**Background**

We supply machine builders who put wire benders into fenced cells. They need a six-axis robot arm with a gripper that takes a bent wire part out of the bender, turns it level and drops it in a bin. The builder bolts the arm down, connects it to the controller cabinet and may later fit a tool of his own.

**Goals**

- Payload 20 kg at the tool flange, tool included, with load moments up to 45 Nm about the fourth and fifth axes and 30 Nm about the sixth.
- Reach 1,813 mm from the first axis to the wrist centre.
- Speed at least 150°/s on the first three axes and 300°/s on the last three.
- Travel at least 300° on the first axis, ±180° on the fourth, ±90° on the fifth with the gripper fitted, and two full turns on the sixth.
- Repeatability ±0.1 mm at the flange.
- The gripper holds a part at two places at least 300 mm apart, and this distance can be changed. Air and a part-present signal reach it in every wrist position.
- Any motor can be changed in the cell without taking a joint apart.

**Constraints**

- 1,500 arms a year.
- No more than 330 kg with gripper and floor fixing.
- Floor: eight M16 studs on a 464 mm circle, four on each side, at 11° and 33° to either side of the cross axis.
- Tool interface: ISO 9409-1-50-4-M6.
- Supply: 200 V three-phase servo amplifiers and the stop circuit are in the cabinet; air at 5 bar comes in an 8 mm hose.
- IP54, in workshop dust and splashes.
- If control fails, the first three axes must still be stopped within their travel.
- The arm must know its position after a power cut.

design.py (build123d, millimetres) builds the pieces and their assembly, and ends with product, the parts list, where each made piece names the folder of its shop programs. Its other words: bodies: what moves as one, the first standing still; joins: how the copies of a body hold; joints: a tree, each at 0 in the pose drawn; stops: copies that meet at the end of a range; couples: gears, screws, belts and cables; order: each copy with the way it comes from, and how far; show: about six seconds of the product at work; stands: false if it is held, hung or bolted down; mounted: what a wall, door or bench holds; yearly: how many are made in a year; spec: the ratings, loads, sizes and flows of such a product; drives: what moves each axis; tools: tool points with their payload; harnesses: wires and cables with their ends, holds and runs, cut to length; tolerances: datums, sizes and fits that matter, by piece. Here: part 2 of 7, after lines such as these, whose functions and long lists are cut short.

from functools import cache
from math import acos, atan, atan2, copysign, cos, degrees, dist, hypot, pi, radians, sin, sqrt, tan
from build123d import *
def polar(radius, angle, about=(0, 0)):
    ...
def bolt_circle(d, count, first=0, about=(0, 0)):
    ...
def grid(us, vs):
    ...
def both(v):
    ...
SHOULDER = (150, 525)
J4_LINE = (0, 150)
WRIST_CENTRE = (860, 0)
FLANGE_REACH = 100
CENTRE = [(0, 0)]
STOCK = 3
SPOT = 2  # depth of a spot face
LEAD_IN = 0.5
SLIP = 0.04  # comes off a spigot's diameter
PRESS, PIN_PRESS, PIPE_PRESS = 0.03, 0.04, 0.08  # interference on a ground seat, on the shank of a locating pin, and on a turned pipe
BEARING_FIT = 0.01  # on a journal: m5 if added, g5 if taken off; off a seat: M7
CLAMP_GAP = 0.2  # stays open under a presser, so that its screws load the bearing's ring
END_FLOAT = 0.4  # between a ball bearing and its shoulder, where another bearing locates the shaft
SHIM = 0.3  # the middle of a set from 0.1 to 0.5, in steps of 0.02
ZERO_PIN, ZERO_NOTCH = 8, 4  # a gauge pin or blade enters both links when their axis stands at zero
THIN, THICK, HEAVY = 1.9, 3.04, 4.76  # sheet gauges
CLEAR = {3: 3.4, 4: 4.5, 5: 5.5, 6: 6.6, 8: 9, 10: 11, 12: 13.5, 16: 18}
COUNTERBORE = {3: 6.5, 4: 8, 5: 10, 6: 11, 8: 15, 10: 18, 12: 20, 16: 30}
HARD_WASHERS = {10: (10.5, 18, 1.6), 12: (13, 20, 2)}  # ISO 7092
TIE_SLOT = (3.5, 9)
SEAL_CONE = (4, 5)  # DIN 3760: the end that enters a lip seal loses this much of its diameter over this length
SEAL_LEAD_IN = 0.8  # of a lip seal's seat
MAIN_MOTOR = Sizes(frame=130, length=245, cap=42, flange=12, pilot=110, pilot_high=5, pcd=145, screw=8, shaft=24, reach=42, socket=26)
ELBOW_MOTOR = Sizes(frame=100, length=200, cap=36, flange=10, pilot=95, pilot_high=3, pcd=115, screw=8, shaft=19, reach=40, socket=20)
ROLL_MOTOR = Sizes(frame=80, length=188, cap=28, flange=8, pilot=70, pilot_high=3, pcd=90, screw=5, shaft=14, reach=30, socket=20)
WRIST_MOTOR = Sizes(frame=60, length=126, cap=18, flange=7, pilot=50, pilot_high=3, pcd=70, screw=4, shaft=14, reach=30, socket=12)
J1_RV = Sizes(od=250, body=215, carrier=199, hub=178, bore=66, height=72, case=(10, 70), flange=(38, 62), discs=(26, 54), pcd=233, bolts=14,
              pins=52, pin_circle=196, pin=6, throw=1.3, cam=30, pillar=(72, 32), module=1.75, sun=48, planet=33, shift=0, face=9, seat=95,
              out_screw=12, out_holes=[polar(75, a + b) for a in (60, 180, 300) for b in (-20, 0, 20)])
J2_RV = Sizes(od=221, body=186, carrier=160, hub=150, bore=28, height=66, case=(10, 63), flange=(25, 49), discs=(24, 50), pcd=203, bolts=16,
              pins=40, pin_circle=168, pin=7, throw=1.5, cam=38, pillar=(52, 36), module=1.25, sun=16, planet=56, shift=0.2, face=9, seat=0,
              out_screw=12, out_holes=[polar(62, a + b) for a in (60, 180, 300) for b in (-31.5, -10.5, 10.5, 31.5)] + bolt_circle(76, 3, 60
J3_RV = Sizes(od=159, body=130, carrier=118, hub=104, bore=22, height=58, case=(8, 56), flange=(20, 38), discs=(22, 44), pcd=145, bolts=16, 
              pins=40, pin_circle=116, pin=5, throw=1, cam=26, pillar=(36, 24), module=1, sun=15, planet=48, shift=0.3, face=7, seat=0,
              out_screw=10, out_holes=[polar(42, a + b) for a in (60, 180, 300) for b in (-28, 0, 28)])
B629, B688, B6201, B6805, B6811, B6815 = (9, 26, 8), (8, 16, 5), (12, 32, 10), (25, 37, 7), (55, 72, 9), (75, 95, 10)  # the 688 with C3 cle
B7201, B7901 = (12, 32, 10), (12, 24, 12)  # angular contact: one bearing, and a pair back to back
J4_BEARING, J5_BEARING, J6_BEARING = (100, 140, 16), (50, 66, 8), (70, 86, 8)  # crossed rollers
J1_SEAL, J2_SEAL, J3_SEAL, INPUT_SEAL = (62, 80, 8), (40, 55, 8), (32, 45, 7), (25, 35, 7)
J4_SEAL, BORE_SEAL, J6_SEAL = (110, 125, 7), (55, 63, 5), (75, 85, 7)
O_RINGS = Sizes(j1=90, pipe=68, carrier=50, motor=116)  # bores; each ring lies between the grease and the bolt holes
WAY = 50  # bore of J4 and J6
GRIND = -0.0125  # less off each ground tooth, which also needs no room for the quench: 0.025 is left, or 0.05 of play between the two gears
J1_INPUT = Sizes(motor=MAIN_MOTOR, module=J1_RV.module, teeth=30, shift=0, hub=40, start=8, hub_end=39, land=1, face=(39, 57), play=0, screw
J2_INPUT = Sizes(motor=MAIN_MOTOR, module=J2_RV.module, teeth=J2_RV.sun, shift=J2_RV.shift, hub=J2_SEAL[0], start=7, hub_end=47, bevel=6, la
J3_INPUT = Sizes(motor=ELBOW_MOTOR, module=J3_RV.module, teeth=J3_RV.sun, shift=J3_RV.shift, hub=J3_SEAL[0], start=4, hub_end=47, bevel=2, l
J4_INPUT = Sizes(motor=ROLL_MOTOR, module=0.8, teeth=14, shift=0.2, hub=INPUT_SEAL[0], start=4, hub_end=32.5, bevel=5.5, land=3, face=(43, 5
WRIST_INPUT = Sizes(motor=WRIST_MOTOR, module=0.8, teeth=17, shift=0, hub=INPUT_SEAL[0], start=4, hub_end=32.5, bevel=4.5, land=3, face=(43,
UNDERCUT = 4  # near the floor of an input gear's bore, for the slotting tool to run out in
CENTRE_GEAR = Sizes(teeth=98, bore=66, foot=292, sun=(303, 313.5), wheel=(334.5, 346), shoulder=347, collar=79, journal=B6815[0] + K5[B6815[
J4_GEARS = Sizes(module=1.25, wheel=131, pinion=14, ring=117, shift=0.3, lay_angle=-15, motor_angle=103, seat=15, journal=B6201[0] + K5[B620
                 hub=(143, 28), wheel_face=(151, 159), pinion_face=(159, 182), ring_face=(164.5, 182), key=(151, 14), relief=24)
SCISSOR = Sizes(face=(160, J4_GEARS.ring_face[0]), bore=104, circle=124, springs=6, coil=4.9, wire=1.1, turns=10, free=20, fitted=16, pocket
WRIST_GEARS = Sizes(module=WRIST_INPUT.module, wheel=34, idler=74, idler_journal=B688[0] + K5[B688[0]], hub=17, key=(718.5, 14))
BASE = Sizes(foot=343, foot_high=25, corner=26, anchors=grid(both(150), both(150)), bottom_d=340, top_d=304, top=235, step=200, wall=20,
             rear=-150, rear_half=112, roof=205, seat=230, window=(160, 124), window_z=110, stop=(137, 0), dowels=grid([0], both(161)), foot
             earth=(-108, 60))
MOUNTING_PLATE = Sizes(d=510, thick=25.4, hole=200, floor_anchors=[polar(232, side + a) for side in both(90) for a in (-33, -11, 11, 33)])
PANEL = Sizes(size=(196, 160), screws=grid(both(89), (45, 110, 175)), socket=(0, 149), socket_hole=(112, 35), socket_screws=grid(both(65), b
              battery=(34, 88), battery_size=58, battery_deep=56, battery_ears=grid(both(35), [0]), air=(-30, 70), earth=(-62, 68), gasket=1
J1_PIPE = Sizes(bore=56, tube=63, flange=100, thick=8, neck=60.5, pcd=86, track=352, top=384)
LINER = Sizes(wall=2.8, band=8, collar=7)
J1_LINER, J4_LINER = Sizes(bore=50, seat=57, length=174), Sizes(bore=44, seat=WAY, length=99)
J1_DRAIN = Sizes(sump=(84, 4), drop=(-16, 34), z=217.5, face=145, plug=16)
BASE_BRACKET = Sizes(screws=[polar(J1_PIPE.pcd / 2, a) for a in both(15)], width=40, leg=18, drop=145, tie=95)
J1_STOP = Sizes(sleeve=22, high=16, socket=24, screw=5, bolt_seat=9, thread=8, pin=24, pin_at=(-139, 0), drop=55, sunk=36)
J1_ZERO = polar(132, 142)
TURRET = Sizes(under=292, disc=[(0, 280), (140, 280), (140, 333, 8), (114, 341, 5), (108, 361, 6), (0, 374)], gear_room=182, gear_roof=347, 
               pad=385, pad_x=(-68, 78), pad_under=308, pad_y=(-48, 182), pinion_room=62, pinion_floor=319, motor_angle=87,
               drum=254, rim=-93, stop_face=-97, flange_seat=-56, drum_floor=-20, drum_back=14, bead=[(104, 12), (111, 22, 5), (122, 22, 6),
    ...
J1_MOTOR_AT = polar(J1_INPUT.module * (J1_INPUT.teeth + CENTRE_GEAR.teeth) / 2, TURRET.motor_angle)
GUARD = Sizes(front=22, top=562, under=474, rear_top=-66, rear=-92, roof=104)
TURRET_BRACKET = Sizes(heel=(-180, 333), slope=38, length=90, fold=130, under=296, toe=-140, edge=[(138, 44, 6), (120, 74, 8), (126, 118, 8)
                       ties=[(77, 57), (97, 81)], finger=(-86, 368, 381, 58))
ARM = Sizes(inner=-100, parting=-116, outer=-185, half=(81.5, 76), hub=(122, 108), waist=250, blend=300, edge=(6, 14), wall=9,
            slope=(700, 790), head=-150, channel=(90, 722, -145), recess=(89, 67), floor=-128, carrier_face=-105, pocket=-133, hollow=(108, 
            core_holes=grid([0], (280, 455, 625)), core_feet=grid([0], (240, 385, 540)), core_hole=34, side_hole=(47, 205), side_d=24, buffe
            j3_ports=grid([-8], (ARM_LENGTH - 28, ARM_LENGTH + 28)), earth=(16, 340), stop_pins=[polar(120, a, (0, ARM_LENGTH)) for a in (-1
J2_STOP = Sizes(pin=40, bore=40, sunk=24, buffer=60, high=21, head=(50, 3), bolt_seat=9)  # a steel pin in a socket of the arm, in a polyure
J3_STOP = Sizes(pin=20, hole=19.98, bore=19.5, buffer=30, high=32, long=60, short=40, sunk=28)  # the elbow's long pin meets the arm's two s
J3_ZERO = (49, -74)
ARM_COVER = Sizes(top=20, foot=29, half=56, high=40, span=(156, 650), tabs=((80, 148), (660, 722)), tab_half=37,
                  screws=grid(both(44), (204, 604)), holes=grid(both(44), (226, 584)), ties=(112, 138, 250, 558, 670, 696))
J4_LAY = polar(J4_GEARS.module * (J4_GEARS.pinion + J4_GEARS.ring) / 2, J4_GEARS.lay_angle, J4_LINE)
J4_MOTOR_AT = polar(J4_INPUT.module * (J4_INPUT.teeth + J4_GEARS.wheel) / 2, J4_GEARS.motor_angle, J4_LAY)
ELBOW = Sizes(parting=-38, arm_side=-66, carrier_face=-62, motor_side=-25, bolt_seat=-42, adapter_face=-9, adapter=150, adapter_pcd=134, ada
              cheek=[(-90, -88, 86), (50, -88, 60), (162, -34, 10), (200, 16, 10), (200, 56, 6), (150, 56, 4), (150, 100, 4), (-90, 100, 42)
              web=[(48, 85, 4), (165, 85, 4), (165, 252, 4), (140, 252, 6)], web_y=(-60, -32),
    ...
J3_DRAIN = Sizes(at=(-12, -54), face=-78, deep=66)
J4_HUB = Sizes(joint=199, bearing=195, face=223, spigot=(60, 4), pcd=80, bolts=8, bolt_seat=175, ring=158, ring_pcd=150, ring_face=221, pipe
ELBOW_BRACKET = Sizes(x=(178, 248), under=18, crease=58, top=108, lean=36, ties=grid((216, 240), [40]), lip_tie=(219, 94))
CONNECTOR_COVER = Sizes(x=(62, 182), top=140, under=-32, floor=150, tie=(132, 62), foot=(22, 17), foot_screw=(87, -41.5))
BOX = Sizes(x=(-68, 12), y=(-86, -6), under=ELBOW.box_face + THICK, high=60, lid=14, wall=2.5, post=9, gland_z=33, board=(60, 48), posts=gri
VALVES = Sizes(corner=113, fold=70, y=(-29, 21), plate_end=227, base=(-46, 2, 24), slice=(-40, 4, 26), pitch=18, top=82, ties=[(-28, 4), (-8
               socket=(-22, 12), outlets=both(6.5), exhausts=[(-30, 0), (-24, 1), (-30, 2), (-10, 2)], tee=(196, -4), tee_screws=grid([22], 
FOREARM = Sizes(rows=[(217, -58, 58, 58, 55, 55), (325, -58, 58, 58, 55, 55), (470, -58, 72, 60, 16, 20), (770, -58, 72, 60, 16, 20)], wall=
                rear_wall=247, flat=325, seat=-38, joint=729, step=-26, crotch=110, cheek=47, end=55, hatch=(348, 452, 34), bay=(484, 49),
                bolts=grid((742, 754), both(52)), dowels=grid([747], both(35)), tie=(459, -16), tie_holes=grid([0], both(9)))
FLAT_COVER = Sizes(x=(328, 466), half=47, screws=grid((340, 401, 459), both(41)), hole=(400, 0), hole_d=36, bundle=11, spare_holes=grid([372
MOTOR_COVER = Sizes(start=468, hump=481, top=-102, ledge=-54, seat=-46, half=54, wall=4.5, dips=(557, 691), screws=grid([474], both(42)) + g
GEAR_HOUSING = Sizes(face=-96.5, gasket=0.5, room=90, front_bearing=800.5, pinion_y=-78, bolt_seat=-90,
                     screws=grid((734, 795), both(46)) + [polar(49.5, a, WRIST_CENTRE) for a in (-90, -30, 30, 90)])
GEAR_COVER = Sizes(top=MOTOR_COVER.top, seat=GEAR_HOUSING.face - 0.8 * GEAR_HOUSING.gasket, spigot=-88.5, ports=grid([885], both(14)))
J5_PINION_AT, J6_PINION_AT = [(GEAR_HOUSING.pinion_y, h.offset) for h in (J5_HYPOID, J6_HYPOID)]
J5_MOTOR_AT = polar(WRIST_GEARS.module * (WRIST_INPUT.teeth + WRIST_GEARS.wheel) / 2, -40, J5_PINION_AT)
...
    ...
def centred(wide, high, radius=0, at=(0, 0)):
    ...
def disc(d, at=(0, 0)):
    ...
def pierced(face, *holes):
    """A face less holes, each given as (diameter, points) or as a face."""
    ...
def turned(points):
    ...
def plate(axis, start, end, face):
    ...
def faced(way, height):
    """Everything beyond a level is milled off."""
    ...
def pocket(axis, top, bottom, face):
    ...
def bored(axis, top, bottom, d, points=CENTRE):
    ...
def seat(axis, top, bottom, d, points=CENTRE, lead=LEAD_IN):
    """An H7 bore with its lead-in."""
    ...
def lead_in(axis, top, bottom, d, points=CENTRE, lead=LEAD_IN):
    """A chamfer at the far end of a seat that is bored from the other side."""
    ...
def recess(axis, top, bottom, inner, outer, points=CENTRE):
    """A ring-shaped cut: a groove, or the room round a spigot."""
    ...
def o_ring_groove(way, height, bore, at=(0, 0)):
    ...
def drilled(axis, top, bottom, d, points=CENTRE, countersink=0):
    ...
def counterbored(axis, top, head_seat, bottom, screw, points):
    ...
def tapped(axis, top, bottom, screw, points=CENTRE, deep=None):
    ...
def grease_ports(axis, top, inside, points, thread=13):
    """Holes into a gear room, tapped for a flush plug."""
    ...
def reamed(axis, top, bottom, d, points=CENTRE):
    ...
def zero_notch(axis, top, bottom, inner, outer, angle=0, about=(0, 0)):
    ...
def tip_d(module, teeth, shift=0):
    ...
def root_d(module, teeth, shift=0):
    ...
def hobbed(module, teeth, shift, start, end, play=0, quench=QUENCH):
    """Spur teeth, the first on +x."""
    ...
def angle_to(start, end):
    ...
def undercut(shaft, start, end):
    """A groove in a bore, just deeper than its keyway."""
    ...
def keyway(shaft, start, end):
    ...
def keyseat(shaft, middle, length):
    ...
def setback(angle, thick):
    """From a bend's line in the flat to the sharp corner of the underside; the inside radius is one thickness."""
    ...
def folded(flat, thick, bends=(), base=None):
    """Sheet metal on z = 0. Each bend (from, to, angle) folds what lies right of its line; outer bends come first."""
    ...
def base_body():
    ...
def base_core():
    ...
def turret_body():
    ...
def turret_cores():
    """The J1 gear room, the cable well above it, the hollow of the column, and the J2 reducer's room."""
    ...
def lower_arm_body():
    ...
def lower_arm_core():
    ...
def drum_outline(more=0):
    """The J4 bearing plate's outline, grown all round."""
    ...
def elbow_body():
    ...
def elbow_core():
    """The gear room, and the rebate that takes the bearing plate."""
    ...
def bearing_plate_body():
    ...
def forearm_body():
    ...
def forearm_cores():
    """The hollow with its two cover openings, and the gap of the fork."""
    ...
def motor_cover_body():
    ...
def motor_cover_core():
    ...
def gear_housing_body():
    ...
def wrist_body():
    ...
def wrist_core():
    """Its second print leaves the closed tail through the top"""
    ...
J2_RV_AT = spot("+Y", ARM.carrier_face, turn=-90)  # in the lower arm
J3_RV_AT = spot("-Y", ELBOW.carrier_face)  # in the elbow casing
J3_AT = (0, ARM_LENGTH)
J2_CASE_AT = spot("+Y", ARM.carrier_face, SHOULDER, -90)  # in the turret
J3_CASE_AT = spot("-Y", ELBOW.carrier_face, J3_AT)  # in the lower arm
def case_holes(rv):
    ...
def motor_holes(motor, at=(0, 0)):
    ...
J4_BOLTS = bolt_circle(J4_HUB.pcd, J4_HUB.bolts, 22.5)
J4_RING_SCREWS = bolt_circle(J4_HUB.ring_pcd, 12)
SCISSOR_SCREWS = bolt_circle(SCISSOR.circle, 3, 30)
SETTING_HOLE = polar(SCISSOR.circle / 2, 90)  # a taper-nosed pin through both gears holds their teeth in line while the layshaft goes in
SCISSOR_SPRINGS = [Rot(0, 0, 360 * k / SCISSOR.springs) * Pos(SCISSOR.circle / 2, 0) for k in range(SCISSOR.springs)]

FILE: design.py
J5_BOLTS, J5_DOWELS = bolt_circle(WRIST.pcd, 8, 22.5), bolt_circle(WRIST.pcd, 2)
J5_RING_SCREWS = bolt_circle(WRIST.ring_pcd, 6, 30)
J6_BOLTS = bolt_circle(FLANGE.gear_pcd, 8)
FLANGE_DOWEL, *FLANGE_SCREWS = bolt_circle(FLANGE.pcd, 8, 22.5)
ISO_SCREWS, ISO_DOWEL = bolt_circle(ISO_FACE.pcd, 4, 45), polar(ISO_FACE.pcd / 2, 0)
BEAM_PLATE_SCREWS = bolt_circle(FEED_THROUGH.pcd, 6)
*TOOL_OUTLETS, TOOL_SOCKET = [polar(FEED_THROUGH.pcd / 2, a) for a in (*FEED_THROUGH.outlets, FEED_THROUGH.tool_socket)]
PIPE_SCREWS = bolt_circle(J1_PIPE.pcd, 4)[1:]
J1_DRAIN_AT = (J1_DRAIN.drop[0], J1_DRAIN.z)
ADAPTER_SCREWS = bolt_circle(ELBOW.adapter_pcd, 4)
DISTRIBUTOR_SCREWS = around(VALVES.tee, VALVES.tee_screws)
BOX_CENTRE = (sum(BOX.x) / 2, sum(BOX.y) / 2)
BOX_SCREWS = grid(ELBOW.box_pads, [ELBOW.box_y])


# ================================================================ machined castings
def make_base():
    b, drain, sump, stop_floor = BASE, J1_DRAIN, BASE.seat - J1_DRAIN.sump[1], BASE.top - J1_STOP.socket
    with BuildPart() as piece:
        add(base_body())
        add(base_core(), mode=Mode.SUBTRACT)
        drilled("Z", b.foot_high + 2, -STOCK, 8, b.foot_holes)  # for the machining fixture
        faced("-Z", 0)
        bored("Z", b.roof - 3, b.roof, 176)
        o_ring_groove("-Z", b.roof, O_RINGS.pipe)
        tapped("Z", b.roof, b.roof + 14, 5, PIPE_SCREWS + BASE_BRACKET.screws)
        reamed("Z", 0, 16, 10, b.dowels)
        faced("+Z", b.top)
        seat("Z", b.top, b.seat, J1_RV.carrier)
        bored("Z", b.seat, sump, drain.sump[0])
        seat("Z", sump, b.roof - 3, J1_PIPE.tube)
        o_ring_groove("+Z", b.seat, O_RINGS.j1)
        drilled("Z", b.seat, b.roof, CLEAR[J1_RV.out_screw], J1_RV.out_holes)
        tapped("Z", b.top, b.top - 13, 10, b.roof_holes, b.top - b.roof + 3)  # for the machining fixture, and plugged afterwards
        seat("Z", b.top, stop_floor, J1_STOP.sleeve, [b.stop])
        tapped("Z", stop_floor, stop_floor - J1_STOP.thread, J1_STOP.screw, [b.stop])
        reamed("Z", b.top, b.top - 12, ZERO_PIN, [J1_ZERO])
        counterbored("Z", b.foot_high + 2, b.foot_high, 0, 16, b.anchors)
        pocket("X", b.rear - 8, b.rear, oblong(-140, 140, b.foot_high + 3, b.top + 10, 10))
        tapped("X", b.rear, b.rear + 10, 6, PANEL.screws)
        tapped("X", b.rear, b.rear + 12, 6, [b.earth])
        # grease outlet from the sump under the J1 reducer
        drilled("Z", sump, drain.z, 8, [drain.drop])
        bored("Y", drain.face + 10, drain.face, 20, [J1_DRAIN_AT])
        tapped("Y", drain.face, drain.face - 20, drain.plug, [J1_DRAIN_AT], drain.face - drain.drop[1] - 2)
    return piece.part


def make_turret():
    t = TURRET
    bearing_top = CENTRE_GEAR.shoulder + B6815[2]
    with BuildPart() as piece:
        add(turret_body())
        add(turret_cores(), mode=Mode.SUBTRACT)
        # J1 reducer, centre gear bearing and pipe seal
        faced("-Z", t.under)
        seat("Z", t.under, t.under + 11, J1_RV.body)
        bored("Z", t.gear_roof - 2, t.gear_roof, 108)
        seat("Z", t.gear_roof, bearing_top, B6815[1])
        bored("Z", bearing_top, bearing_top + LEAD_IN, 88)
        seat("Z", bearing_top + LEAD_IN, bearing_top + 1 + J1_SEAL[2], J1_SEAL[1])
        bored("Z", bearing_top + 1 + J1_SEAL[2], t.pad + 7, J1_SEAL[0] + 2)
        tapped("Z", t.under, t.under + 18, J1_RV.screw, case_holes(J1_RV))
        seat("Z", t.under, t.under + J1_STOP.sunk, J1_STOP.pin, [J1_STOP.pin_at])
        drilled("Z", t.under + J1_STOP.sunk, t.under + 48, 8, [J1_STOP.pin_at])  # to drive out a bent pin
        reamed("Z", t.under, t.under + 46, ZERO_PIN, [J1_ZERO])
        drilled("Z", t.under, t.under + 48, 8, t.fixture_holes)
        # J1 motor
        pocket("Z", t.pad + 6, t.pad, outline([(-84, 46, 10), (71, 46, 10), (96, 110, 10), (96, 192, 10), (-84, 192, 10)]))
        seat("Z", t.pad, t.pad - MAIN_MOTOR.pilot_high - 1, MAIN_MOTOR.pilot, [J1_MOTOR_AT])
        bored("Z", t.pad - MAIN_MOTOR.pilot_high - 1, t.pinion_floor, t.pinion_room, [J1_MOTOR_AT])
        o_ring_groove("+Z", t.pad, O_RINGS.motor, J1_MOTOR_AT)
        tapped("Z", t.pad, t.pad - 16, MAIN_MOTOR.screw, motor_holes(MAIN_MOTOR, J1_MOTOR_AT))
        bored("Z", t.ledge[3] + 24, t.ledge[3], 15, t.ledge_screws)
        tapped("Z", t.ledge[3], t.ledge[3] - 14, 8, t.ledge_screws)
        bored("Z", t.eye_face + 5, t.eye_face + 1, 26, [t.eye])
        tapped("Z", t.eye_face + 1, t.eye_face - 18, 10, [t.eye])
        # J2 reducer
        bored("Y", t.stop_face, t.flange_seat, J2_RV.od + 3, [SHOULDER])
        zero_notch("Y", t.rim - 1, t.rim + 3, 117, 128, about=SHOULDER)
        seat("Y", t.flange_seat, t.flange_seat + 16, J2_RV.body, [SHOULDER])
        seat("Y", t.drum_floor, t.motor_face - 9 - J2_SEAL[2], J2_SEAL[0] + 4, [SHOULDER], lead=0)  # datum for the motor's pilot
        tapped("Y", t.flange_seat, t.flange_seat + 19, J2_RV.screw, seen(J2_CASE_AT, case_holes(J2_RV), "Y"))
        # guard, cable bracket and grease drain
        pocket("Y", t.guard_face - 3, t.guard_face, oblong(-10, GUARD.front + 1, 482, 572, 8))
        tapped("Y", t.guard_face, t.guard_face + 12, 6, t.guard_screws)
        pocket("Y", -t.tail_half - 3, -t.tail_half, oblong(-190, TURRET_BRACKET.toe + 3, 280, 350, 8))
        tapped("Y", -t.tail_half, 12 - t.tail_half, 6, t.tail_screws)
        bored("Y", t.drain_pad[4] - 1, t.drain_pad[4], 20, [t.drain])
        tapped("Y", t.drain_pad[4], t.drain_pad[4] + 13, 10, [t.drain])
        drilled("Y", t.drain_pad[4], -80, 6.6, [t.drain])
        # J2 motor and input seal
        pocket("Y", t.motor_face + STOCK, t.motor_face, centred(t.boss + 8, t.boss + 8, 12, SHOULDER))
        seat("Y", t.motor_face, t.motor_face - MAIN_MOTOR.pilot_high - 1, MAIN_MOTOR.pilot, [SHOULDER])
        seat("Y", t.motor_face - MAIN_MOTOR.pilot_high - 1, t.motor_face - 10 - J2_SEAL[2], J2_SEAL[1], [SHOULDER])
        o_ring_groove("+Y", t.motor_face, O_RINGS.motor, SHOULDER)
        tapped("Y", t.motor_face, t.motor_face - 16, MAIN_MOTOR.screw, motor_holes(MAIN_MOTOR, SHOULDER))
        # grease inlets of J1 and J2
        bored("Y", t.pad_y[1], t.pad_y[1] - SPOT, 15, t.j1_ports)
        grease_ports("Y", t.pad_y[1] - SPOT, J1_MOTOR_AT[1] + 20, t.j1_ports)
        bored("Y", t.drum_back, t.drum_back - SPOT, 15, [t.j2_port])
        grease_ports("Y", t.drum_back - SPOT, t.drum_floor - 3, [t.j2_port])
    return piece.part


def make_lower_arm():
    a = ARM
    bolts = seen(J2_RV_AT, J2_RV.out_holes, "Y")
    with BuildPart() as piece:
        add(lower_arm_body())
        add(lower_arm_core(), mode=Mode.SUBTRACT)
        # both joint faces
        faced("+Y", a.inner)
        seat("Y", a.inner, a.carrier_face, J2_RV.carrier)
        o_ring_groove("+Y", a.carrier_face, O_RINGS.carrier)
        drilled("Y", a.carrier_face, a.floor - 2, CLEAR[J2_RV.out_screw], bolts)
        seat("Y", a.inner, a.inner - 20, J3_RV.body, [J3_AT])
        bored("Y", a.inner - 20, a.pocket, J3_RV.body - 4, [J3_AT])
        tapped("Y", a.inner, a.inner - 14, J3_RV.screw, seen(J3_CASE_AT, case_holes(J3_RV), "Y"))
        # stops and zero marks
        seat("Y", a.inner, a.inner - J2_STOP.sunk, J2_STOP.pin, [a.buffer])
        tapped("Y", a.inner - J2_STOP.sunk, a.inner - 43, 10, [a.buffer])
        seat("Y", a.inner, a.inner - J3_STOP.sunk, J3_STOP.hole, a.stop_pins)
        zero_notch("Y", a.inner, a.inner - 4, 113, 124)
        reamed("Y", a.inner, a.inner - 12, ZERO_PIN, around(J3_AT, [J3_ZERO]))
        # outer side
        bored("Y", a.floor - 44, a.floor, HARD_WASHERS[J2_RV.out_screw][1] + 1, bolts)
        bored("Y", a.plug_face - 2, a.plug_face, 20, a.plugs + CENTRE)
        tapped("Y", a.plug_face, a.plug_face + 14, 8, a.plugs)
        tapped("Y", a.outer, a.outer + 17, 8, ARM_COVER.screws)
        tapped("Y", a.outer, a.outer + a.wall + 2.5, 5, [a.earth])
        grease_ports("Y", a.plug_face, a.carrier_face + 1, CENTRE)
        bored("Y", a.channel[2], a.channel[2] + SPOT, 15, a.j3_ports)
        grease_ports("Y", a.channel[2] + SPOT, a.pocket + 2, a.j3_ports)
    return piece.part


def make_elbow_casing():
    e = ELBOW
    bolts, liner_stop = seen(J3_RV_AT, J3_RV.out_holes, "Y"), J4_HUB.pipe[0] - LINER.collar - 1
    with BuildPart() as piece:
        add(elbow_body())
        add(elbow_core(), mode=Mode.SUBTRACT)
        # J3 carrier face
        bored("Y", e.arm_side - 2, e.arm_side, J3_RV.od + 8)
        seat("Y", e.arm_side, e.carrier_face, J3_RV.carrier)
        o_ring_groove("-Y", e.carrier_face, O_RINGS.carrier)
        pocket("Y", e.arm_side - 2, e.arm_side, oblong(ELBOW_BRACKET.x[0] - 2, 210, -30, ELBOW_BRACKET.crease + 4, 6))
        tapped("Y", e.arm_side, e.arm_side + 12, 6, e.bracket_screws)
        pocket("Y", e.arm_side - 2, e.arm_side, belt([(*at, J3_STOP.buffer / 2 + 2) for at in (e.stop, e.vent)]))
        seat("Y", e.arm_side, e.arm_side + J3_STOP.long - J3_STOP.high, J3_STOP.hole, [e.stop])
        reamed("Y", e.arm_side - 2, e.motor_side + 3, ZERO_PIN, [J3_ZERO])
        tapped("Y", e.arm_side, e.arm_side + 10, 6, [e.vent])
        # J3 motor side
        bored("Y", e.motor_side + 2, e.motor_side, e.adapter + 4)
        seat("Y", e.motor_side, e.motor_side - 4, e.adapter_pilot)
        bored("Y", e.motor_side - 4, e.carrier_face - 1, J3_INPUT.hub + 4)
        bored("Y", e.motor_side - 4, e.bolt_seat, HARD_WASHERS[J3_RV.out_screw][1] + 1, bolts)
        drilled("Y", e.bolt_seat, e.carrier_face, CLEAR[J3_RV.out_screw], bolts)
        tapped("Y", e.motor_side, e.motor_side - 13, 6, ADAPTER_SCREWS)
        pocket("Y", e.motor_side + 2, e.motor_side, centred(34, 36, 6, CONNECTOR_COVER.foot_screw))
        tapped("Y", e.motor_side, e.motor_side - 8, 5, [CONNECTOR_COVER.foot_screw])
        faced("+Y", e.side)
        tapped("Y", e.side, e.side - 7.5, 5, e.cover_screws)
        # grease outlet on the motor's side of the J3 reducer
        bored("Z", J3_DRAIN.face - 10, J3_DRAIN.face, COUNTERBORE[10], [J3_DRAIN.at])
        tapped("Z", J3_DRAIN.face, J3_DRAIN.face + 13, 10, [J3_DRAIN.at], J3_DRAIN.deep)
        # J4 gear room
        faced("+X", e.front)
        pocket("X", e.front, e.joint, drum_outline(e.gap))  # the bearing plate lies flush in the drum
        seat("X", e.floor + 1, e.floor + 1 - B6201[2], B6201[1], [J4_LAY])
        bored("X", e.floor + 1 - B6201[2], e.floor - B6201[2], J4_GEARS.relief, [J4_LAY])
        seat("X", e.floor + 1, e.floor - BORE_SEAL[2], BORE_SEAL[1], [J4_LINE], SEAL_LEAD_IN)
        bored("X", e.floor - BORE_SEAL[2], liner_stop, BORE_SEAL[0] + 2, [J4_LINE])
        bored("X", liner_stop, e.motor_face - 6, WAY, [J4_LINE])  # its step keeps the J4 liner in the pipe
        tapped("X", e.joint, e.joint - 17, 6, e.bolts)
        reamed("X", e.joint, e.joint - 9, 6, e.dowels)
        # J4 motor
        pocket("X", e.motor_face - 6, e.motor_face, oblong(20, e.motor_pad[2] + 15, 141, e.motor_pad[1] + 15, 10))
        seat("X", e.motor_face, e.motor_face + ROLL_MOTOR.pilot_high + 1, ROLL_MOTOR.pilot, [J4_MOTOR_AT])
        seat("X", e.motor_face + ROLL_MOTOR.pilot_high + 1, e.motor_face + 6 + INPUT_SEAL[2], INPUT_SEAL[1], [J4_MOTOR_AT])
        bored("X", e.motor_face + 6 + INPUT_SEAL[2], e.floor + 2, J4_INPUT.hub + 3, [J4_MOTOR_AT])
        tapped("X", e.motor_face, e.motor_face + 14, ROLL_MOTOR.screw, motor_holes(ROLL_MOTOR, J4_MOTOR_AT))
        # equipment pads
        faced("+Z", e.top)
        tapped("Z", e.top, e.top - 11, 6, e.valve_screws)
        pocket("Z", e.box_face + 3, e.box_face, centred(90, 50, 10, (sum(e.box_pads) / 2, e.box_y)))
        tapped("Z", e.box_face, e.box_face - 13, 6, BOX_SCREWS)
    return piece.part


def make_j4_bearing_plate():
    e = ELBOW
    with BuildPart() as piece:
        add(bearing_plate_body())
        faced("-X", e.joint)
        seat("X", e.joint, e.joint + B6201[2], B6201[1], [J4_LAY])
        bored("X", e.joint + B6201[2], e.joint + B6201[2] + 0.5, J4_GEARS.relief, [J4_LAY])
        reamed("X", e.joint, e.joint + 9, 6, e.dowels)
        faced("+X", e.front)
        seat("X", e.front, J4_HUB.bearing, J4_BEARING[1] + SLIP, [J4_LINE])  # G7
        bored("X", J4_HUB.bearing, J4_HUB.bearing - 1, 126, [J4_LINE])
        bored("X", J4_HUB.bearing - 1, e.joint - 1, 116, [J4_LINE])
        drilled("X", e.front, e.joint, CLEAR[6], e.bolts)
        tapped("X", e.front, e.front - 10, 4, around(J4_LINE, J4_RING_SCREWS))
        tapped("X", e.front, e.front - 23, 12, [e.eye], deep=25)
        grease_ports("X", e.front, e.joint - 1, e.j4_ports)
    return piece.part

def make_forearm():
    f = FOREARM
    far_bearing = WRIST.far_shoulder[1] + B6805[2]
    with BuildPart() as piece:
        add(forearm_body())
        add(forearm_cores(), mode=Mode.SUBTRACT)
        # seats of the covers and of the wrist drive
        pocket("Y", f.seat - 2, f.seat, oblong(f.flat + 1, 790, -80, 80, 10))
        pocket("Y", f.seat, f.step, oblong(f.joint, 790, -80, 80, 10))
        bored("Y", f.cheek - 2, f.cheek, 2 * f.crotch - 1, [WRIST_CENTRE])
        seat("Y", f.cheek, far_bearing, B6805[1] - BEARING_FIT, [WRIST_CENTRE])
        bored("Y", far_bearing, far_bearing + 1, 32, [WRIST_CENTRE])
        tapped("Y", f.seat, f.seat + 10.5, 4, FLAT_COVER.screws + MOTOR_COVER.screws)
        tapped("Y", f.step, f.step + 18, 6, f.bolts)
        reamed("Y", f.step, f.step + 9, 6, f.dowels)
        pocket("Y", f.seat, f.seat + 2, belt([(*at, 3.5) for at in around(f.tie, f.tie_holes)]))  # for a cable tie
        drilled("Y", f.seat + 2, f.seat + 14, 5.5, around(f.tie, f.tie_holes))
        # J4 face
        faced("-X", J4_HUB.face)
        seat("X", J4_HUB.face, J4_HUB.face + J4_HUB.spigot[1] + 1, J4_HUB.spigot[0])
        tapped("X", J4_HUB.face, J4_HUB.face + 19, 8, J4_BOLTS)
        zero_notch("X", J4_HUB.face, J4_HUB.face + 4, 56, 62, J4_HUB.zero)
    return piece.part


def make_motor_cover():
    c = MOTOR_COVER
    with BuildPart() as piece:
        add(motor_cover_body())
        add(motor_cover_core(), mode=Mode.SUBTRACT)
        faced("+Y", FOREARM.seat)
        drilled("Y", FOREARM.seat, c.seat, CLEAR[4], c.screws)
        # along the sides a second plunge opens each counterbore to the edge
        bored("Y", c.top, c.seat, COUNTERBORE[4], c.screws + [(x, z + copysign(3, z)) for x, z in c.screws if abs(z) > c.half])
        faced("+X", FOREARM.joint - 0.2)
    return piece.part


def make_wrist_gear_housing():
    f, g = FOREARM, GEAR_HOUSING
    pinions = [J5_PINION_AT, J6_PINION_AT]
    floor, shoulder, halfway = WRIST.bearing - J5_BEARING[2] + CLAMP_GAP, g.front_bearing + B7201[2], (g.bolt_seat + f.step) / 2
    with BuildPart() as piece:
        add(gear_housing_body())
        # side toward the wrist
        faced("+Y", f.step)
        bored("Y", 2 - f.cheek, -f.cheek, 2 * f.crotch - 1, [WRIST_CENTRE])
        reamed("Y", f.step, f.step - 9, 6, f.dowels)
        drilled("Y", f.step, halfway, CLEAR[6], f.bolts)
        zero_notch("Y", -f.cheek, -f.cheek - 3, 51, 58, about=WRIST_CENTRE)
        lead_in("Y", -f.cheek, WRIST.bearing, BORE_SEAL[1], [WRIST_CENTRE], SEAL_LEAD_IN)
        tapped("Y", -f.cheek, floor - 1.5, 3, around(WRIST_CENTRE, J5_RING_SCREWS))
        # hypoid room, J5 bearing and seal
        faced("-Y", g.face)
        seat("Y", g.face, floor, g.room, [WRIST_CENTRE])
        seat("Y", floor, WRIST.bearing, J5_BEARING[1], [WRIST_CENTRE])
        seat("Y", WRIST.bearing, 1 - f.cheek, BORE_SEAL[1], [WRIST_CENTRE], lead=0)  # the seal enters from the wrist's side
        counterbored("Y", g.face, g.bolt_seat, halfway, 6, f.bolts)
        tapped("Y", g.face, g.face + 8, 4, g.screws)
        # pinion bearings and the gear case's face
        faced("-X", f.joint)
        seat("X", f.joint, shoulder, B7201[1], pinions)
        drilled("X", shoulder, WRIST_CENTRE[0] - 18, 24, pinions[:1])
        drilled("X", shoulder, WRIST_CENTRE[0] - 37, 24, pinions[1:])
        tapped("X", f.joint, f.joint + 13, 5, DRIVE.case_screws)
        reamed("X", f.joint, f.joint + 6, 4, DRIVE.dowels)
    return piece.part


def make_wrist_housing():
    w = WRIST
    far_end = w.far_shoulder[1] + B6805[2] - LEAD_IN
    with BuildPart() as piece:
        add(wrist_body())
        add(wrist_core(), mode=Mode.SUBTRACT)
        # J6 bore
        faced("+X", w.front)
        seat("X", w.front, FLANGE.bearing, J6_BEARING[1])
        bored("X", FLANGE.bearing, w.room_end, w.room)
        seat("X", w.room_end, J6_PIPE.floor, B6811[1])
        seat("X", J6_PIPE.floor, J6_PIPE.seal, BORE_SEAL[1], lead=SEAL_LEAD_IN)
        bored("X", J6_PIPE.seal, J6_PIPE.end - 1, BORE_SEAL[0] + 2)
        tapped("X", w.front, w.front - 16, 6, w.cap_screws)
        # driven trunnion, with the bevel pinion's bearings inside
        faced("-Y", w.trunnion_end)
        recess("Y", w.trunnion_end, -w.side, J5_BEARING[0], 200)
        zero_notch("Y", -w.side, 1.5 - w.side, 52, 58)
        seat("Y", w.trunnion_end, w.pair + B7901[2] + SHIM, B7901[1])
        bored("Y", w.pair + B7901[2] + SHIM, -36, 18)
        tapped("Y", w.trunnion_end, w.trunnion_end + 9.5, 4, J5_BOLTS)
        reamed("Y", w.trunnion_end, w.trunnion_end + 7, 4, J5_DOWELS)
        # far trunnion
        faced("+Y", far_end)
        recess("Y", far_end, w.side, w.far_shoulder[0], 200)
        recess("Y", far_end, w.far_shoulder[1] - END_FLOAT, B6805[0] - 2 * BEARING_FIT, 80)
        # grease inlet and outlet of the bevel gears
        bored("Z", w.port_face + SPOT, w.port_face, 12, w.ports)
        grease_ports("Z", w.port_face, 27, w.ports, thread=20)
        # seat of the core plug
        bored("Z", w.plug_face + 4, w.plug_face, w.core_plug[0] + 4, [w.core_hole])
        seat("Z", w.plug_face, w.hollow[3] - 2, w.core_plug[0], [w.core_hole])
    return piece.part


def make_centre_gear():
    g = CENTRE_GEAR
    journal, shoulder, top = g.journal, g.shoulder - END_FLOAT, g.shoulder + B6815[2]
    sun, wheel = tip_d(J1_RV.module, J1_RV.sun), tip_d(J1_INPUT.module, g.teeth)
    with BuildPart() as piece:
        turned([(g.bore, g.foot, LEAD_IN), (journal, g.foot, LEAD_IN), (journal, g.foot + B6815[2]), (g.collar, g.foot + B6815[2]), (g.collar, g.sun[0]), (sun, g.sun[0]), (sun, g.sun[1]),
                (g.collar, g.sun[1]), (g.collar, g.wheel[0]), (wheel, g.wheel[0]), (wheel, g.wheel[1]), (g.collar, g.wheel[1]), (g.collar, shoulder), (journal, shoulder),
                (journal, top, LEAD_IN), (g.bore, top, LEAD_IN)])
        hobbed(J1_RV.module, J1_RV.sun, 0, *g.sun)
        hobbed(J1_INPUT.module, g.teeth, 0, *g.wheel)
    return piece.part


def input_gear(g):
    """A pinion on a hub that is keyed to its motor's shaft."""
    shaft, top = g.motor.shaft, tip_d(g.module, g.teeth, g.shift)
    neck, run_out = int(root_d(g.module, g.teeth, g.shift)), g.motor.reach - g.land - UNDERCUT
    waist = [(g.hub, g.hub_end, g.bevel), (neck, g.hub_end), (neck, g.face[0])] if top < g.hub else [(g.hub, g.face[0])]
    with BuildPart() as piece:
        turned([(shaft, g.start, LEAD_IN), (g.hub, g.start, LEAD_IN), *waist, (top, g.face[0]), (top, g.face[1], LEAD_IN), (0, g.face[1]), (0, g.motor.reach), (shaft, g.motor.reach)])
        if g.set_at:
            tapped("X", -g.hub / 2, 2 - shaft / 2, g.screw, [(0, g.set_at)])
        else:
            drilled("Z", g.face[1], g.motor.reach, CLEAR[g.screw])
        undercut(shaft, run_out, run_out + UNDERCUT)
        keyway(shaft, g.start, run_out)
        hobbed(g.module, g.teeth, g.shift, *g.face, g.play)
    return piece.part


def make_j1_input_gear():
    return input_gear(J1_INPUT)


def make_j2_input_gear():
    return input_gear(J2_INPUT)


def make_j3_input_gear():
    return input_gear(J3_INPUT)


def make_j4_input_gear():
    return input_gear(J4_INPUT)


def make_j4_layshaft():
    g, journal = J4_GEARS, J4_GEARS.journal
    top, fit = tip_d(g.module, g.pinion, g.shift), g.seat + PRESS
    rear, front = ELBOW.floor + 1, ELBOW.joint
    with BuildPart() as piece:
        turned([(0, rear - B6201[2]), (journal, rear - B6201[2], 1), (journal, rear + END_FLOAT), (fit, rear + END_FLOAT, 0.3), (fit, g.pinion_face[0]), (top, g.pinion_face[0]), (top, g.pinion_face[1], 1),
                (g.seat, g.pinion_face[1]), (g.seat, front), (journal, front), (journal, front + B6201[2], LEAD_IN), (0, front + B6201[2])])
        keyseat(g.seat, *g.key)
        hobbed(g.module, g.pinion, g.shift, *g.pinion_face, play=GRIND, quench=0)
    return piece.part


def make_j4_wheel():
    g = J4_GEARS
    top, (start, hub) = tip_d(J4_INPUT.module, g.wheel, -J4_INPUT.shift), g.hub
    with BuildPart() as piece:
        turned([(g.seat, start, LEAD_IN), (hub, start, LEAD_IN), (hub, g.wheel_face[0]), (top, g.wheel_face[0]), (top, g.wheel_face[1]), (g.seat, g.wheel_face[1], LEAD_IN)])
        keyway(g.seat, start, g.wheel_face[1])
        hobbed(J4_INPUT.module, g.wheel, -J4_INPUT.shift, *g.wheel_face)
    return piece.part


def spring_pockets(way):
    """In the face between the two J4 gears; each gear's pockets bear on one end of the springs."""
    long, wide, deep = SCISSOR.pocket
    for place in SCISSOR_SPRINGS:
        pocket("Z", SCISSOR.face[1], SCISSOR.face[1] + way * deep, place * centred(wide, long, 1.5, (0, way * (long - SCISSOR.fitted) / 2)))


def make_j4_ring_gear():
    g, h, s = J4_GEARS, J4_HUB, SCISSOR
    top, (rear, front), nose, spigot = tip_d(g.module, g.ring, -g.shift), g.ring_face, h.joint - CLAMP_GAP, s.bore - SLIP
    with BuildPart() as piece:
        turned([(BORE_SEAL[0], s.face[0], LEAD_IN), (spigot, s.face[0], LEAD_IN), (spigot, rear), (top, rear, LEAD_IN), (top, front), (112, front), (112, h.bearing), (J4_BEARING[0], h.bearing),
                (J4_BEARING[0], nose, LEAD_IN), (WAY, nose, LEAD_IN), (WAY, h.pipe[1]), (BORE_SEAL[0], h.pipe[1])])
        counterbored("Z", s.face[0], h.bolt_seat, nose, 8, J4_BOLTS)
        spring_pockets(1)
        tapped("Z", rear, rear + 7, 4, SCISSOR_SCREWS)
        reamed("Z", rear, rear + 10, s.pin, [SETTING_HOLE])
        hobbed(g.module, g.ring, -g.shift, rear, front, play=GRIND, quench=0)
    return piece.part


def make_j4_scissor_gear():
    g, s = J4_GEARS, SCISSOR
    top, (rear, front), land = tip_d(g.module, g.ring, -g.shift), s.face, s.face[1] - s.shoulder[1] + s.play
    with BuildPart() as piece:
        turned([(s.bore, rear, LEAD_IN), (top, rear, LEAD_IN), (top, front), (s.bore, front, LEAD_IN)])
        reamed("Z", front, rear - 1, s.pin, [SETTING_HOLE])
        spring_pockets(-1)
        bored("Z", rear, land, 10, SCISSOR_SCREWS)
        drilled("Z", land, front, CLEAR[s.shoulder[0]], SCISSOR_SCREWS)
        hobbed(g.module, g.ring, -g.shift, rear, front)
    return piece.part


def make_wrist_pinion():
    return input_gear(WRIST_INPUT)


def make_wrist_wheel():
    g, bore, (rear, front), end = WRIST_GEARS, B7201[0], DRIVE.gears, FOREARM.joint + SHIM
    top = tip_d(g.module, g.wheel)
    with BuildPart() as piece:
        turned([(bore, rear, 0.3), (top, rear), (top, front), (g.hub + 3, front), (g.hub + 3, end, 1), (bore, end, 0.3)])
        keyway(bore, rear, end)
        hobbed(g.module, g.wheel, 0, rear, front)
    return piece.part


def make_j6_idler():
    g, (rear, front), journal, shaft = WRIST_GEARS, DRIVE.gears, WRIST_GEARS.idler_journal, 10
    top, start, end = tip_d(g.module, g.idler), DRIVE.case + END_FLOAT, DRIVE.floor
    with BuildPart() as piece:
        turned([(0, start - B688[2]), (journal, start - B688[2], LEAD_IN), (journal, start), (shaft, start), (shaft, rear), (top, rear), (top, front),
                (shaft, front), (shaft, end), (journal, end), (journal, end + B688[2], LEAD_IN), (0, end + B688[2])])
        hobbed(g.module, g.idler, 0, rear, front)
    return piece.part


def sleeve(bore, outside, start, end, lead=LEAD_IN):
    with BuildPart() as piece:
        turned([(bore, start, lead), (outside, start, lead), (outside, end, lead), (bore, end, lead)])
    return piece.part


PINION_SPAN = (FOREARM.joint + SHIM + B7201[2], GEAR_HOUSING.front_bearing)  # both spacers are ground to it together, which keeps the bearings' preload


def make_pinion_spacer():
    bore, (start, end) = B7201[0] + 0.2, PINION_SPAN
    with BuildPart() as piece:
        turned([(bore, start), (WRIST_GEARS.hub, start, 0.2), (WRIST_GEARS.hub, end, 0.2), (bore, end)])
    return piece.part


def make_bearing_spacer():
    return sleeve(26, B7201[1] - 0.2, *PINION_SPAN, 0.2)


# ================================================================ turned pieces of the joints
def make_stop_sleeve():
    """A low post: its socket takes the blow, and its sunk screw only keeps it there."""
    s, bore, outside = J1_STOP, CLEAR[J1_STOP.screw], J1_STOP.sleeve - SLIP
    with BuildPart() as piece:
        turned([(bore, -s.socket), (outside, -s.socket, LEAD_IN), (outside, s.high, LEAD_IN), (bore, s.high)])
        bored("Z", s.high, s.bolt_seat, COUNTERBORE[s.screw])
    return piece.part


def make_j1_stop_pin():
    s = J1_STOP
    with BuildPart() as piece:
        turned([(0, -s.sunk), (s.pin + PRESS, -s.sunk, 1), (s.pin + PRESS, s.drop, 1), (0, s.drop)])
    return piece.part


def make_j2_stop_pin():
    s, (head, thick) = J2_STOP, J2_STOP.head
    with BuildPart() as piece:
        turned([(CLEAR[10], -s.sunk), (s.pin - SLIP, -s.sunk, 1), (s.pin - SLIP, s.high), (head, s.high), (head, s.high + thick, 1),
                (COUNTERBORE[10], s.high + thick, LEAD_IN), (COUNTERBORE[10], s.bolt_seat), (CLEAR[10], s.bolt_seat)])
    return piece.part


def make_j1_pipe():
    p, neck, floor = J1_PIPE, J1_PIPE.neck + PIPE_PRESS, J1_PIPE.top - LINER.band - 3
    with BuildPart() as piece:
        turned([(p.bore, BASE.roof - p.thick, 1), (neck, BASE.roof - p.thick, LEAD_IN), (neck, BASE.roof), (p.tube - SLIP, BASE.roof), (p.tube - SLIP, p.track - 2), (J1_SEAL[0], p.track),
                (J1_SEAL[0], p.top - 3), (J1_SEAL[0] - 2, p.top), (J1_LINER.seat, p.top, 0.3), (J1_LINER.seat, floor), (p.bore, floor)])
    return piece.part


def liner(s):
    """Keeps the cables off a steel bore. The band under its collar is pressed in, and its mouth is flared."""
    outside, fit, top = s.bore + 2 * LINER.wall, s.seat + PIPE_PRESS, LINER.collar
    with BuildPart() as piece:
        turned([(s.bore, -s.length, 1), (outside, -s.length, LEAD_IN), (outside, -LINER.band - 2), (fit, -LINER.band), (fit, 0), (s.bore + 10, 0), (s.bore + 10, 2),
                (s.bore + 7, top), (s.bore + 4.5, top), (s.bore + 1.5, top - 1.5), (s.bore, top - 4.5)])
    return piece.part


def make_j1_liner():
    return liner(J1_LINER)


def make_j4_liner():
    return liner(J4_LINER)


def make_pipe_flange():
    p, under = J1_PIPE, BASE.roof - J1_PIPE.thick
    with BuildPart() as piece:
        turned([(p.neck, under, LEAD_IN), (p.flange, under, LEAD_IN), (p.flange, BASE.roof, LEAD_IN), (p.neck, BASE.roof, LEAD_IN)])
        drilled("Z", BASE.roof, under, CLEAR[5], PIPE_SCREWS + BASE_BRACKET.screws)
    return piece.part


def seal_cone(d, end):
    """The rear end of a pipe, which opens its seal's lip."""
    return [(WAY, end), (BORE_SEAL[0] - SEAL_CONE[0], end), (d, end + SEAL_CONE[1])]


def make_j4_pipe():
    (rear, front), fit = J4_HUB.pipe, BORE_SEAL[0] + PIPE_PRESS
    with BuildPart() as piece:
        turned([*seal_cone(fit, rear), (fit, front, LEAD_IN), (WAY, front, LEAD_IN)])
    return piece.part


def make_j6_pipe():
    p, (collar, wide), fit = J6_PIPE, J6_PIPE.collar, BORE_SEAL[0] + PIPE_PRESS
    shoulder = WRIST.room_end + p.play
    with BuildPart() as piece:
        turned([*seal_cone(p.journal, p.end), (p.journal, shoulder), (collar, shoulder), (collar, shoulder + wide), (fit, shoulder + wide), (fit, p.front, LEAD_IN), (WAY, p.front, LEAD_IN)])
    return piece.part


def make_j5_seal_sleeve():
    bore, outside, start, end = J5_BEARING[0] - PRESS, BORE_SEAL[0], WRIST.side, -WRIST.bearing
    with BuildPart() as piece:
        turned([(bore, start, LEAD_IN), (outside, start, LEAD_IN), (outside, end - 1.6), (outside - 1.8, end), (bore, end, 0.2)])
    return piece.part


def make_j4_hub():
    h = J4_HUB
    spigot, end = h.spigot[0] - SLIP, h.face + h.spigot[1]
    with BuildPart() as piece:
        turned([(WAY, h.joint, LEAD_IN), (J4_BEARING[0], h.joint, LEAD_IN), (J4_BEARING[0], h.bearing + J4_BEARING[2]), (J4_SEAL[0], h.bearing + J4_BEARING[2], 1), (J4_SEAL[0], h.face),
                (spigot, h.face), (spigot, end, LEAD_IN), (WAY, end, LEAD_IN)])
        drilled("Z", h.joint, h.face, CLEAR[8], J4_BOLTS)
    return piece.part


def make_j4_clamp_ring():
    h, nose = J4_HUB, J4_HUB.bearing + J4_BEARING[2]
    spigot, under = J4_BEARING[1] - 0.1, ELBOW.front + CLAMP_GAP
    with BuildPart() as piece:
        turned([(J4_SEAL[1], nose), (spigot, nose, LEAD_IN), (spigot, under), (h.ring, under), (h.ring, h.ring_face, 0.3), (J4_SEAL[1], h.ring_face, LEAD_IN)])
        drilled("Z", h.ring_face, under, CLEAR[4], J4_RING_SCREWS)
        zero_notch("Z", h.ring_face, h.ring_face - 2, 66, 80, h.zero)
    return piece.part


def make_j5_clamp_ring():
    bore, outside = WRIST.ring
    with BuildPart() as piece:
        turned([(bore, 0), (outside, 0), (outside, 3), (bore, 3)])
        drilled("Z", 3, 0, CLEAR[3], J5_RING_SCREWS, countersink=6.72)
    return piece.part


def make_motor_adapter():
    e, m = ELBOW, ELBOW_MOTOR
    thick, spigot = e.adapter_face - e.motor_side, e.adapter_pilot - BEARING_FIT  # h5: it centres the sun among its planets
    seal = 6 + J3_SEAL[2]
    with BuildPart() as piece:
        turned([(m.pilot, 0, LEAD_IN), (e.adapter, 0, LEAD_IN), (e.adapter, thick), (spigot, thick), (spigot, thick + 3.5, LEAD_IN), (J3_SEAL[0] + 4, thick + 3.5),
                (J3_SEAL[0] + 4, seal), (J3_SEAL[1], seal), (J3_SEAL[1], m.pilot_high + 1, LEAD_IN), (m.pilot, m.pilot_high + 1)])
        counterbored("Z", 0, 7, thick, 6, ADAPTER_SCREWS)
        tapped("Z", 0, thick + 6, m.screw, motor_holes(m))
    return piece.part


def make_flange():
    f, shoulder = FLANGE, FLANGE.bearing + J6_BEARING[2]
    with BuildPart() as piece:
        turned([(WAY, f.joint, LEAD_IN), (J6_BEARING[0], f.joint, LEAD_IN), (J6_BEARING[0], shoulder), (J6_SEAL[0], shoulder, LEAD_IN), (J6_SEAL[0], FLANGE_REACH, 1), (WAY, FLANGE_REACH, LEAD_IN)])
        counterbored("Z", FLANGE_REACH, f.bolt_seat, f.joint, 4, J6_BOLTS)
        tapped("Z", FLANGE_REACH, FLANGE_REACH - 11, 5, FLANGE_SCREWS)
        reamed("Z", FLANGE_REACH, FLANGE_REACH - 7, 5, [FLANGE_DOWEL])
        zero_notch("Z", FLANGE_REACH, FLANGE_REACH - 4, J6_SEAL[0] / 2, 42, f.zero)
    return piece.part


# ================================================================ milled pieces of the wrist
def make_wrist_gear_case():
    """Holds the spur gears of J5 and J6; its floor clamps the bearings of both hypoid pinions."""
    d, end, bearing = DRIVE, FOREARM.joint, DRIVE.floor + B688[2]
    idler = tip_d(WRIST_GEARS.module, WRIST_GEARS.idler) / 2 + 1
    with BuildPart() as piece:
        plate("X", end, d.case, outline(d.outline))
        pocket("X", d.case, d.floor, belt([(*J6_PINION_AT, d.room), (*IDLER_AT, idler), (*J6_MOTOR_AT, d.room), (*J5_PINION_AT, d.room), d.waist]))
        bored("X", d.floor, end + 0.3, 26, [J5_PINION_AT, J6_PINION_AT])
        seat("X", d.floor, bearing, B688[1], [IDLER_AT])
        bored("X", bearing, bearing + 1, 13, [IDLER_AT])
        counterbored("X", d.floor, end - 4.5, end, 5, d.case_screws)
        tapped("X", d.case, d.case + 11, 4, d.plate_screws)
        reamed("X", d.case, d.case + 6, 4, d.dowels)
        reamed("X", end, end - 6, 4, d.dowels)
        grease_ports("Y", d.outline[0][0], GEAR_HOUSING.pinion_y - 4, [d.inlet], thread=17)
    return piece.part


def make_wrist_motor_plate():
    d, m, motors = DRIVE, WRIST_MOTOR, [J5_MOTOR_AT, J6_MOTOR_AT]
    pilot, seal, bearing = d.motors + m.pilot_high + 1, d.motors + 6 + INPUT_SEAL[2], d.case - B688[2]
    with BuildPart() as piece:
        plate("X", d.case, d.motors, outline(d.outline))
        seat("X", d.motors, pilot, m.pilot, motors)
        seat("X", pilot, seal, INPUT_SEAL[1], motors)
        bored("X", seal, d.case + 0.3, WRIST_INPUT.hub + 3, motors)
        tapped("X", d.motors, d.motors + 10.2, m.screw, [at for centre in motors for at in motor_holes(m, centre)])
        counterbored("X", d.motors, d.motors + 4.5, d.case, 4, d.plate_screws)
        grease_ports("X", d.motors, d.case + 1, [d.outlet])
        seat("X", d.case, bearing, B688[1], [IDLER_AT])
        bored("X", bearing, bearing - 0.5, 13, [IDLER_AT])
        reamed("X", d.case, d.case - 6, 4, d.dowels)
    return piece.part


def gear_cover_outline():
    return belt([(FOREARM.joint + 4, -56, 4), (*WRIST_CENTRE, FOREARM.end - 1), (FOREARM.joint + 4, 56, 4)])


def make_gear_cover():
    """Its spigot centres the outer bearing of the J6 bevel shaft."""
    c, floor = GEAR_COVER, GEAR_COVER.spigot - B629[2] - END_FLOAT
    with BuildPart() as piece:
        plate("Y", c.top, c.spigot, gear_cover_outline())
        recess("Y", c.spigot, c.seat, GEAR_HOUSING.room - SLIP, 320, [WRIST_CENTRE])
        seat("Y", c.spigot, floor, B629[1] - BEARING_FIT, [WRIST_CENTRE])
        bored("Y", floor, floor - 1, 20, [WRIST_CENTRE])
        drilled("Y", c.seat, c.top, CLEAR[4], GEAR_HOUSING.screws)
        tapped("Y", c.top, c.top + 9.2, 5, bolt_circle(HOLDER.span, 2, 90 - HOLDER.aside, (HOLDER.second, 0)))
        grease_ports("Y", c.top, c.spigot + 0.5, c.ports)
    return piece.part


def make_j6_bearing_cap():
    """Its spigot enters the bearing's seat, which centres the seal, and clamps the outer ring."""
    w, under, shoulder = WRIST, WRIST.front + CLAMP_GAP, FLANGE.bearing + J6_BEARING[2]
    with BuildPart() as piece:
        plate("X", w.nose, shoulder, centred(2 * w.side, 2 * w.side, 10))
        recess("X", shoulder, under, J6_BEARING[1] - SLIP, 160)
        bored("X", shoulder, w.nose - J6_SEAL[2] + 1, 80)
        seat("X", w.nose, w.nose - J6_SEAL[2], J6_SEAL[1])
        bored("X", w.nose, w.cap_seat, COUNTERBORE[6], w.cap_screws)
        drilled("X", under, w.cap_seat, CLEAR[6], w.cap_screws)
        reamed("X", w.nose, w.nose - 6, 5, [HOLDER_BRACKET.pin])
        zero_notch("X", w.nose, w.nose - 2, 46.5, 56, FLANGE.zero)
    return piece.part


# ================================================================ sheet pieces
def make_mounting_plate():
    p = MOUNTING_PLATE
    with BuildPart() as piece:
        folded(pierced(disc(p.d), (p.hole, CENTRE)), p.thick)
        tapped("Z", p.thick, -4, 16, BASE.anchors)
        drilled("Z", p.thick, 0, CLEAR[16], p.floor_anchors)
        reamed("Z", p.thick, -1, 10, BASE.dowels)
    return piece.part


def make_connector_plate():
    p = PANEL
    flat = pierced(centred(*p.size, 8, (0, BASE.window_z)), (CLEAR[6], p.screws), (10, [p.battery]), centred(*p.socket_hole, 3, p.socket))
    with BuildPart() as piece:
        folded(flat, HEAVY)
        tapped("Z", HEAVY, -2, 4, around(p.socket, p.socket_screws) + around(p.battery, p.battery_ears))
        tapped("Z", HEAVY, -2, 6, [p.earth])
        drilled("Z", HEAVY, 0, 12.2, [p.air])
    return piece.part


def make_connector_gasket():
    p, middle = PANEL, (0, BASE.window_z)
    with BuildPart() as piece:
        folded(pierced(centred(*p.size, 8, middle), (CLEAR[6], p.screws), centred(*BASE.window, 10, middle)), p.gasket)
    return piece.part


def make_base_cable_bracket():
    b = BASE_BRACKET
    half, line = b.width / 2, b.leg + setback(90, THICK)
    tip_x, neck = line - b.drop, line - b.drop + 50
    side = [(b.screws[0][0] + 9, half, 5), (neck + 14, half, 5), (neck, 9, 5), (tip_x + 9, 9, 2), (tip_x + 9, 14, 2), (tip_x, 14, 3)]
    flat = pierced(outline(side + [(x, -y, r) for x, y, r in side[::-1]]), (CLEAR[5], b.screws))
    with BuildPart() as piece:
        folded(flat, THICK, [((line, half), (line, -half), 90)], base=(b.screws[0][0], 0))
    return piece.part


def make_cable_guard():
    g = GUARD
    line, roof_end = g.top - THICK - setback(-90, THICK), 2
    flat = outline([(g.rear, g.under, 4), (g.front, g.under, 4), (g.front, line - 5, 3), (roof_end, line - 5), (roof_end, line + g.roof, 6), (g.rear_top, line + g.roof, 6), (g.rear_top, line - 8)])
    with BuildPart() as piece:
        folded(pierced(flat, (CLEAR[6], TURRET.guard_screws)), THICK, [((roof_end, line), (g.rear_top, line), -90)], base=(-30, 510))
    return piece.part

def make_turret_cable_bracket():
    """A web on the turret's tail; the arm's bundle lies on its ramp, and the motors' bundle is tied to its finger."""
    b = TURRET_BRACKET
    (root, low, high, long), (start, end) = b.finger, b.lip

    def at(along, across, *radius):
        return *polar(across, b.slope + 90, polar(along, b.slope, b.heel)), *radius

    def lip(corner, beyond, *radius):
        return at(*polar(beyond, angle_to(start, end) + 90, corner), *radius)

    web = [(b.heel[0], b.under, 5), (b.toe, b.under, 5), (b.toe, 346, 3), (-116, 346, 5), (-108, low, 4), (root + long, low, 4), (root + long, high, 4), (-103, high)]
    ramp = [at(b.length, -6), at(b.length, 10, 2), *[at(*corner) for corner in b.edge], lip(end, -4), lip(end, b.lip_drop, 5), lip(start, b.lip_drop, 5), lip(start, -4), at(12, 8), at(12, -6)]
    slots = [Pos(*at(*place)) * Rot(0, 0, b.slope + angle_to(*b.ties)) * centred(*TIE_SLOT, 1) for place in b.ties]
    flat = pierced(outline(web + ramp + [(b.heel[0], 332, 3)]), (CLEAR[6], TURRET.tail_screws), *slots)
    with BuildPart() as piece:
        folded(flat, THICK, [(at(*end), at(*start), b.lip_fold), ((root, low), (root, high), -90), (at(b.length, 0), at(12, 0), b.fold)], base=(-158, 330))
    return piece.part


def make_arm_cable_cover():
    """A hat section; the flat lies with y along the arm, and its top face stays on z = 0."""
    c = ARM_COVER
    angle = round(degrees(atan2(c.high, c.foot - c.top)))
    wall = c.high / sin(radians(angle))
    first = c.top - setback(-angle, THICK)
    second = first + wall - setback(-angle, THICK) - setback(angle, THICK)
    edge = second + c.half - c.top - wall * cos(radians(angle)) - setback(angle, THICK)
    (low, high), neck = c.span, first - 3.5  # the necks free the tabs from the bends
    side = [(c.tab_half, c.tabs[0][0], 5), (c.tab_half, c.tabs[0][1], 10), (neck, c.tabs[0][1]), (neck, low), (edge, low, 8), (edge, high, 8), (neck, high), (neck, c.tabs[1][0]),
            (c.tab_half, c.tabs[1][0], 10), (c.tab_half, c.tabs[1][1], 5)]

    def on_flange(points):
        return [(x + (edge - c.half) * x / abs(x), y) for x, y in points]

    slots = [centred(*TIE_SLOT, 1, (x, y)) for y in c.ties for x in both(9 if low < y < high else 19)]
    flat = pierced(outline(side + [(-p[0], *p[1:]) for p in side[::-1]]), (CLEAR[8], on_flange(c.screws)), (7, on_flange(c.holes)),
                   (4, grid((-30, -21, 21, 30), (c.tabs[0][0] + 10, c.tabs[1][1] - 9))), *slots)
    bends = [((second, low), (second, high), angle), ((-second, high), (-second, low), angle), ((first, low), (first, high), -angle), ((-first, high), (-first, low), -angle)]
    with BuildPart() as piece:
        folded(flat, THICK, bends, base=(0, 400))
    return piece.part


def make_elbow_cable_bracket():
    b = ELBOW_BRACKET
    rear, front = b.x
    flat = outline([(rear, b.under, 4), (front - 14, b.under, 8), (front, b.under + 14, 8), (front, b.top, 10), (rear + 28, b.top, 6), (rear, b.crease + 12, 6)])
    slots = [centred(*TIE_SLOT, 1, at) for at in b.ties] + [centred(*TIE_SLOT[::-1], 1, b.lip_tie)]
    with BuildPart() as piece:
        folded(pierced(flat, (CLEAR[6], ELBOW.bracket_screws), *slots), THICK, [((front, b.crease), (rear, b.crease), b.lean)], base=(230, 30))
    return piece.part
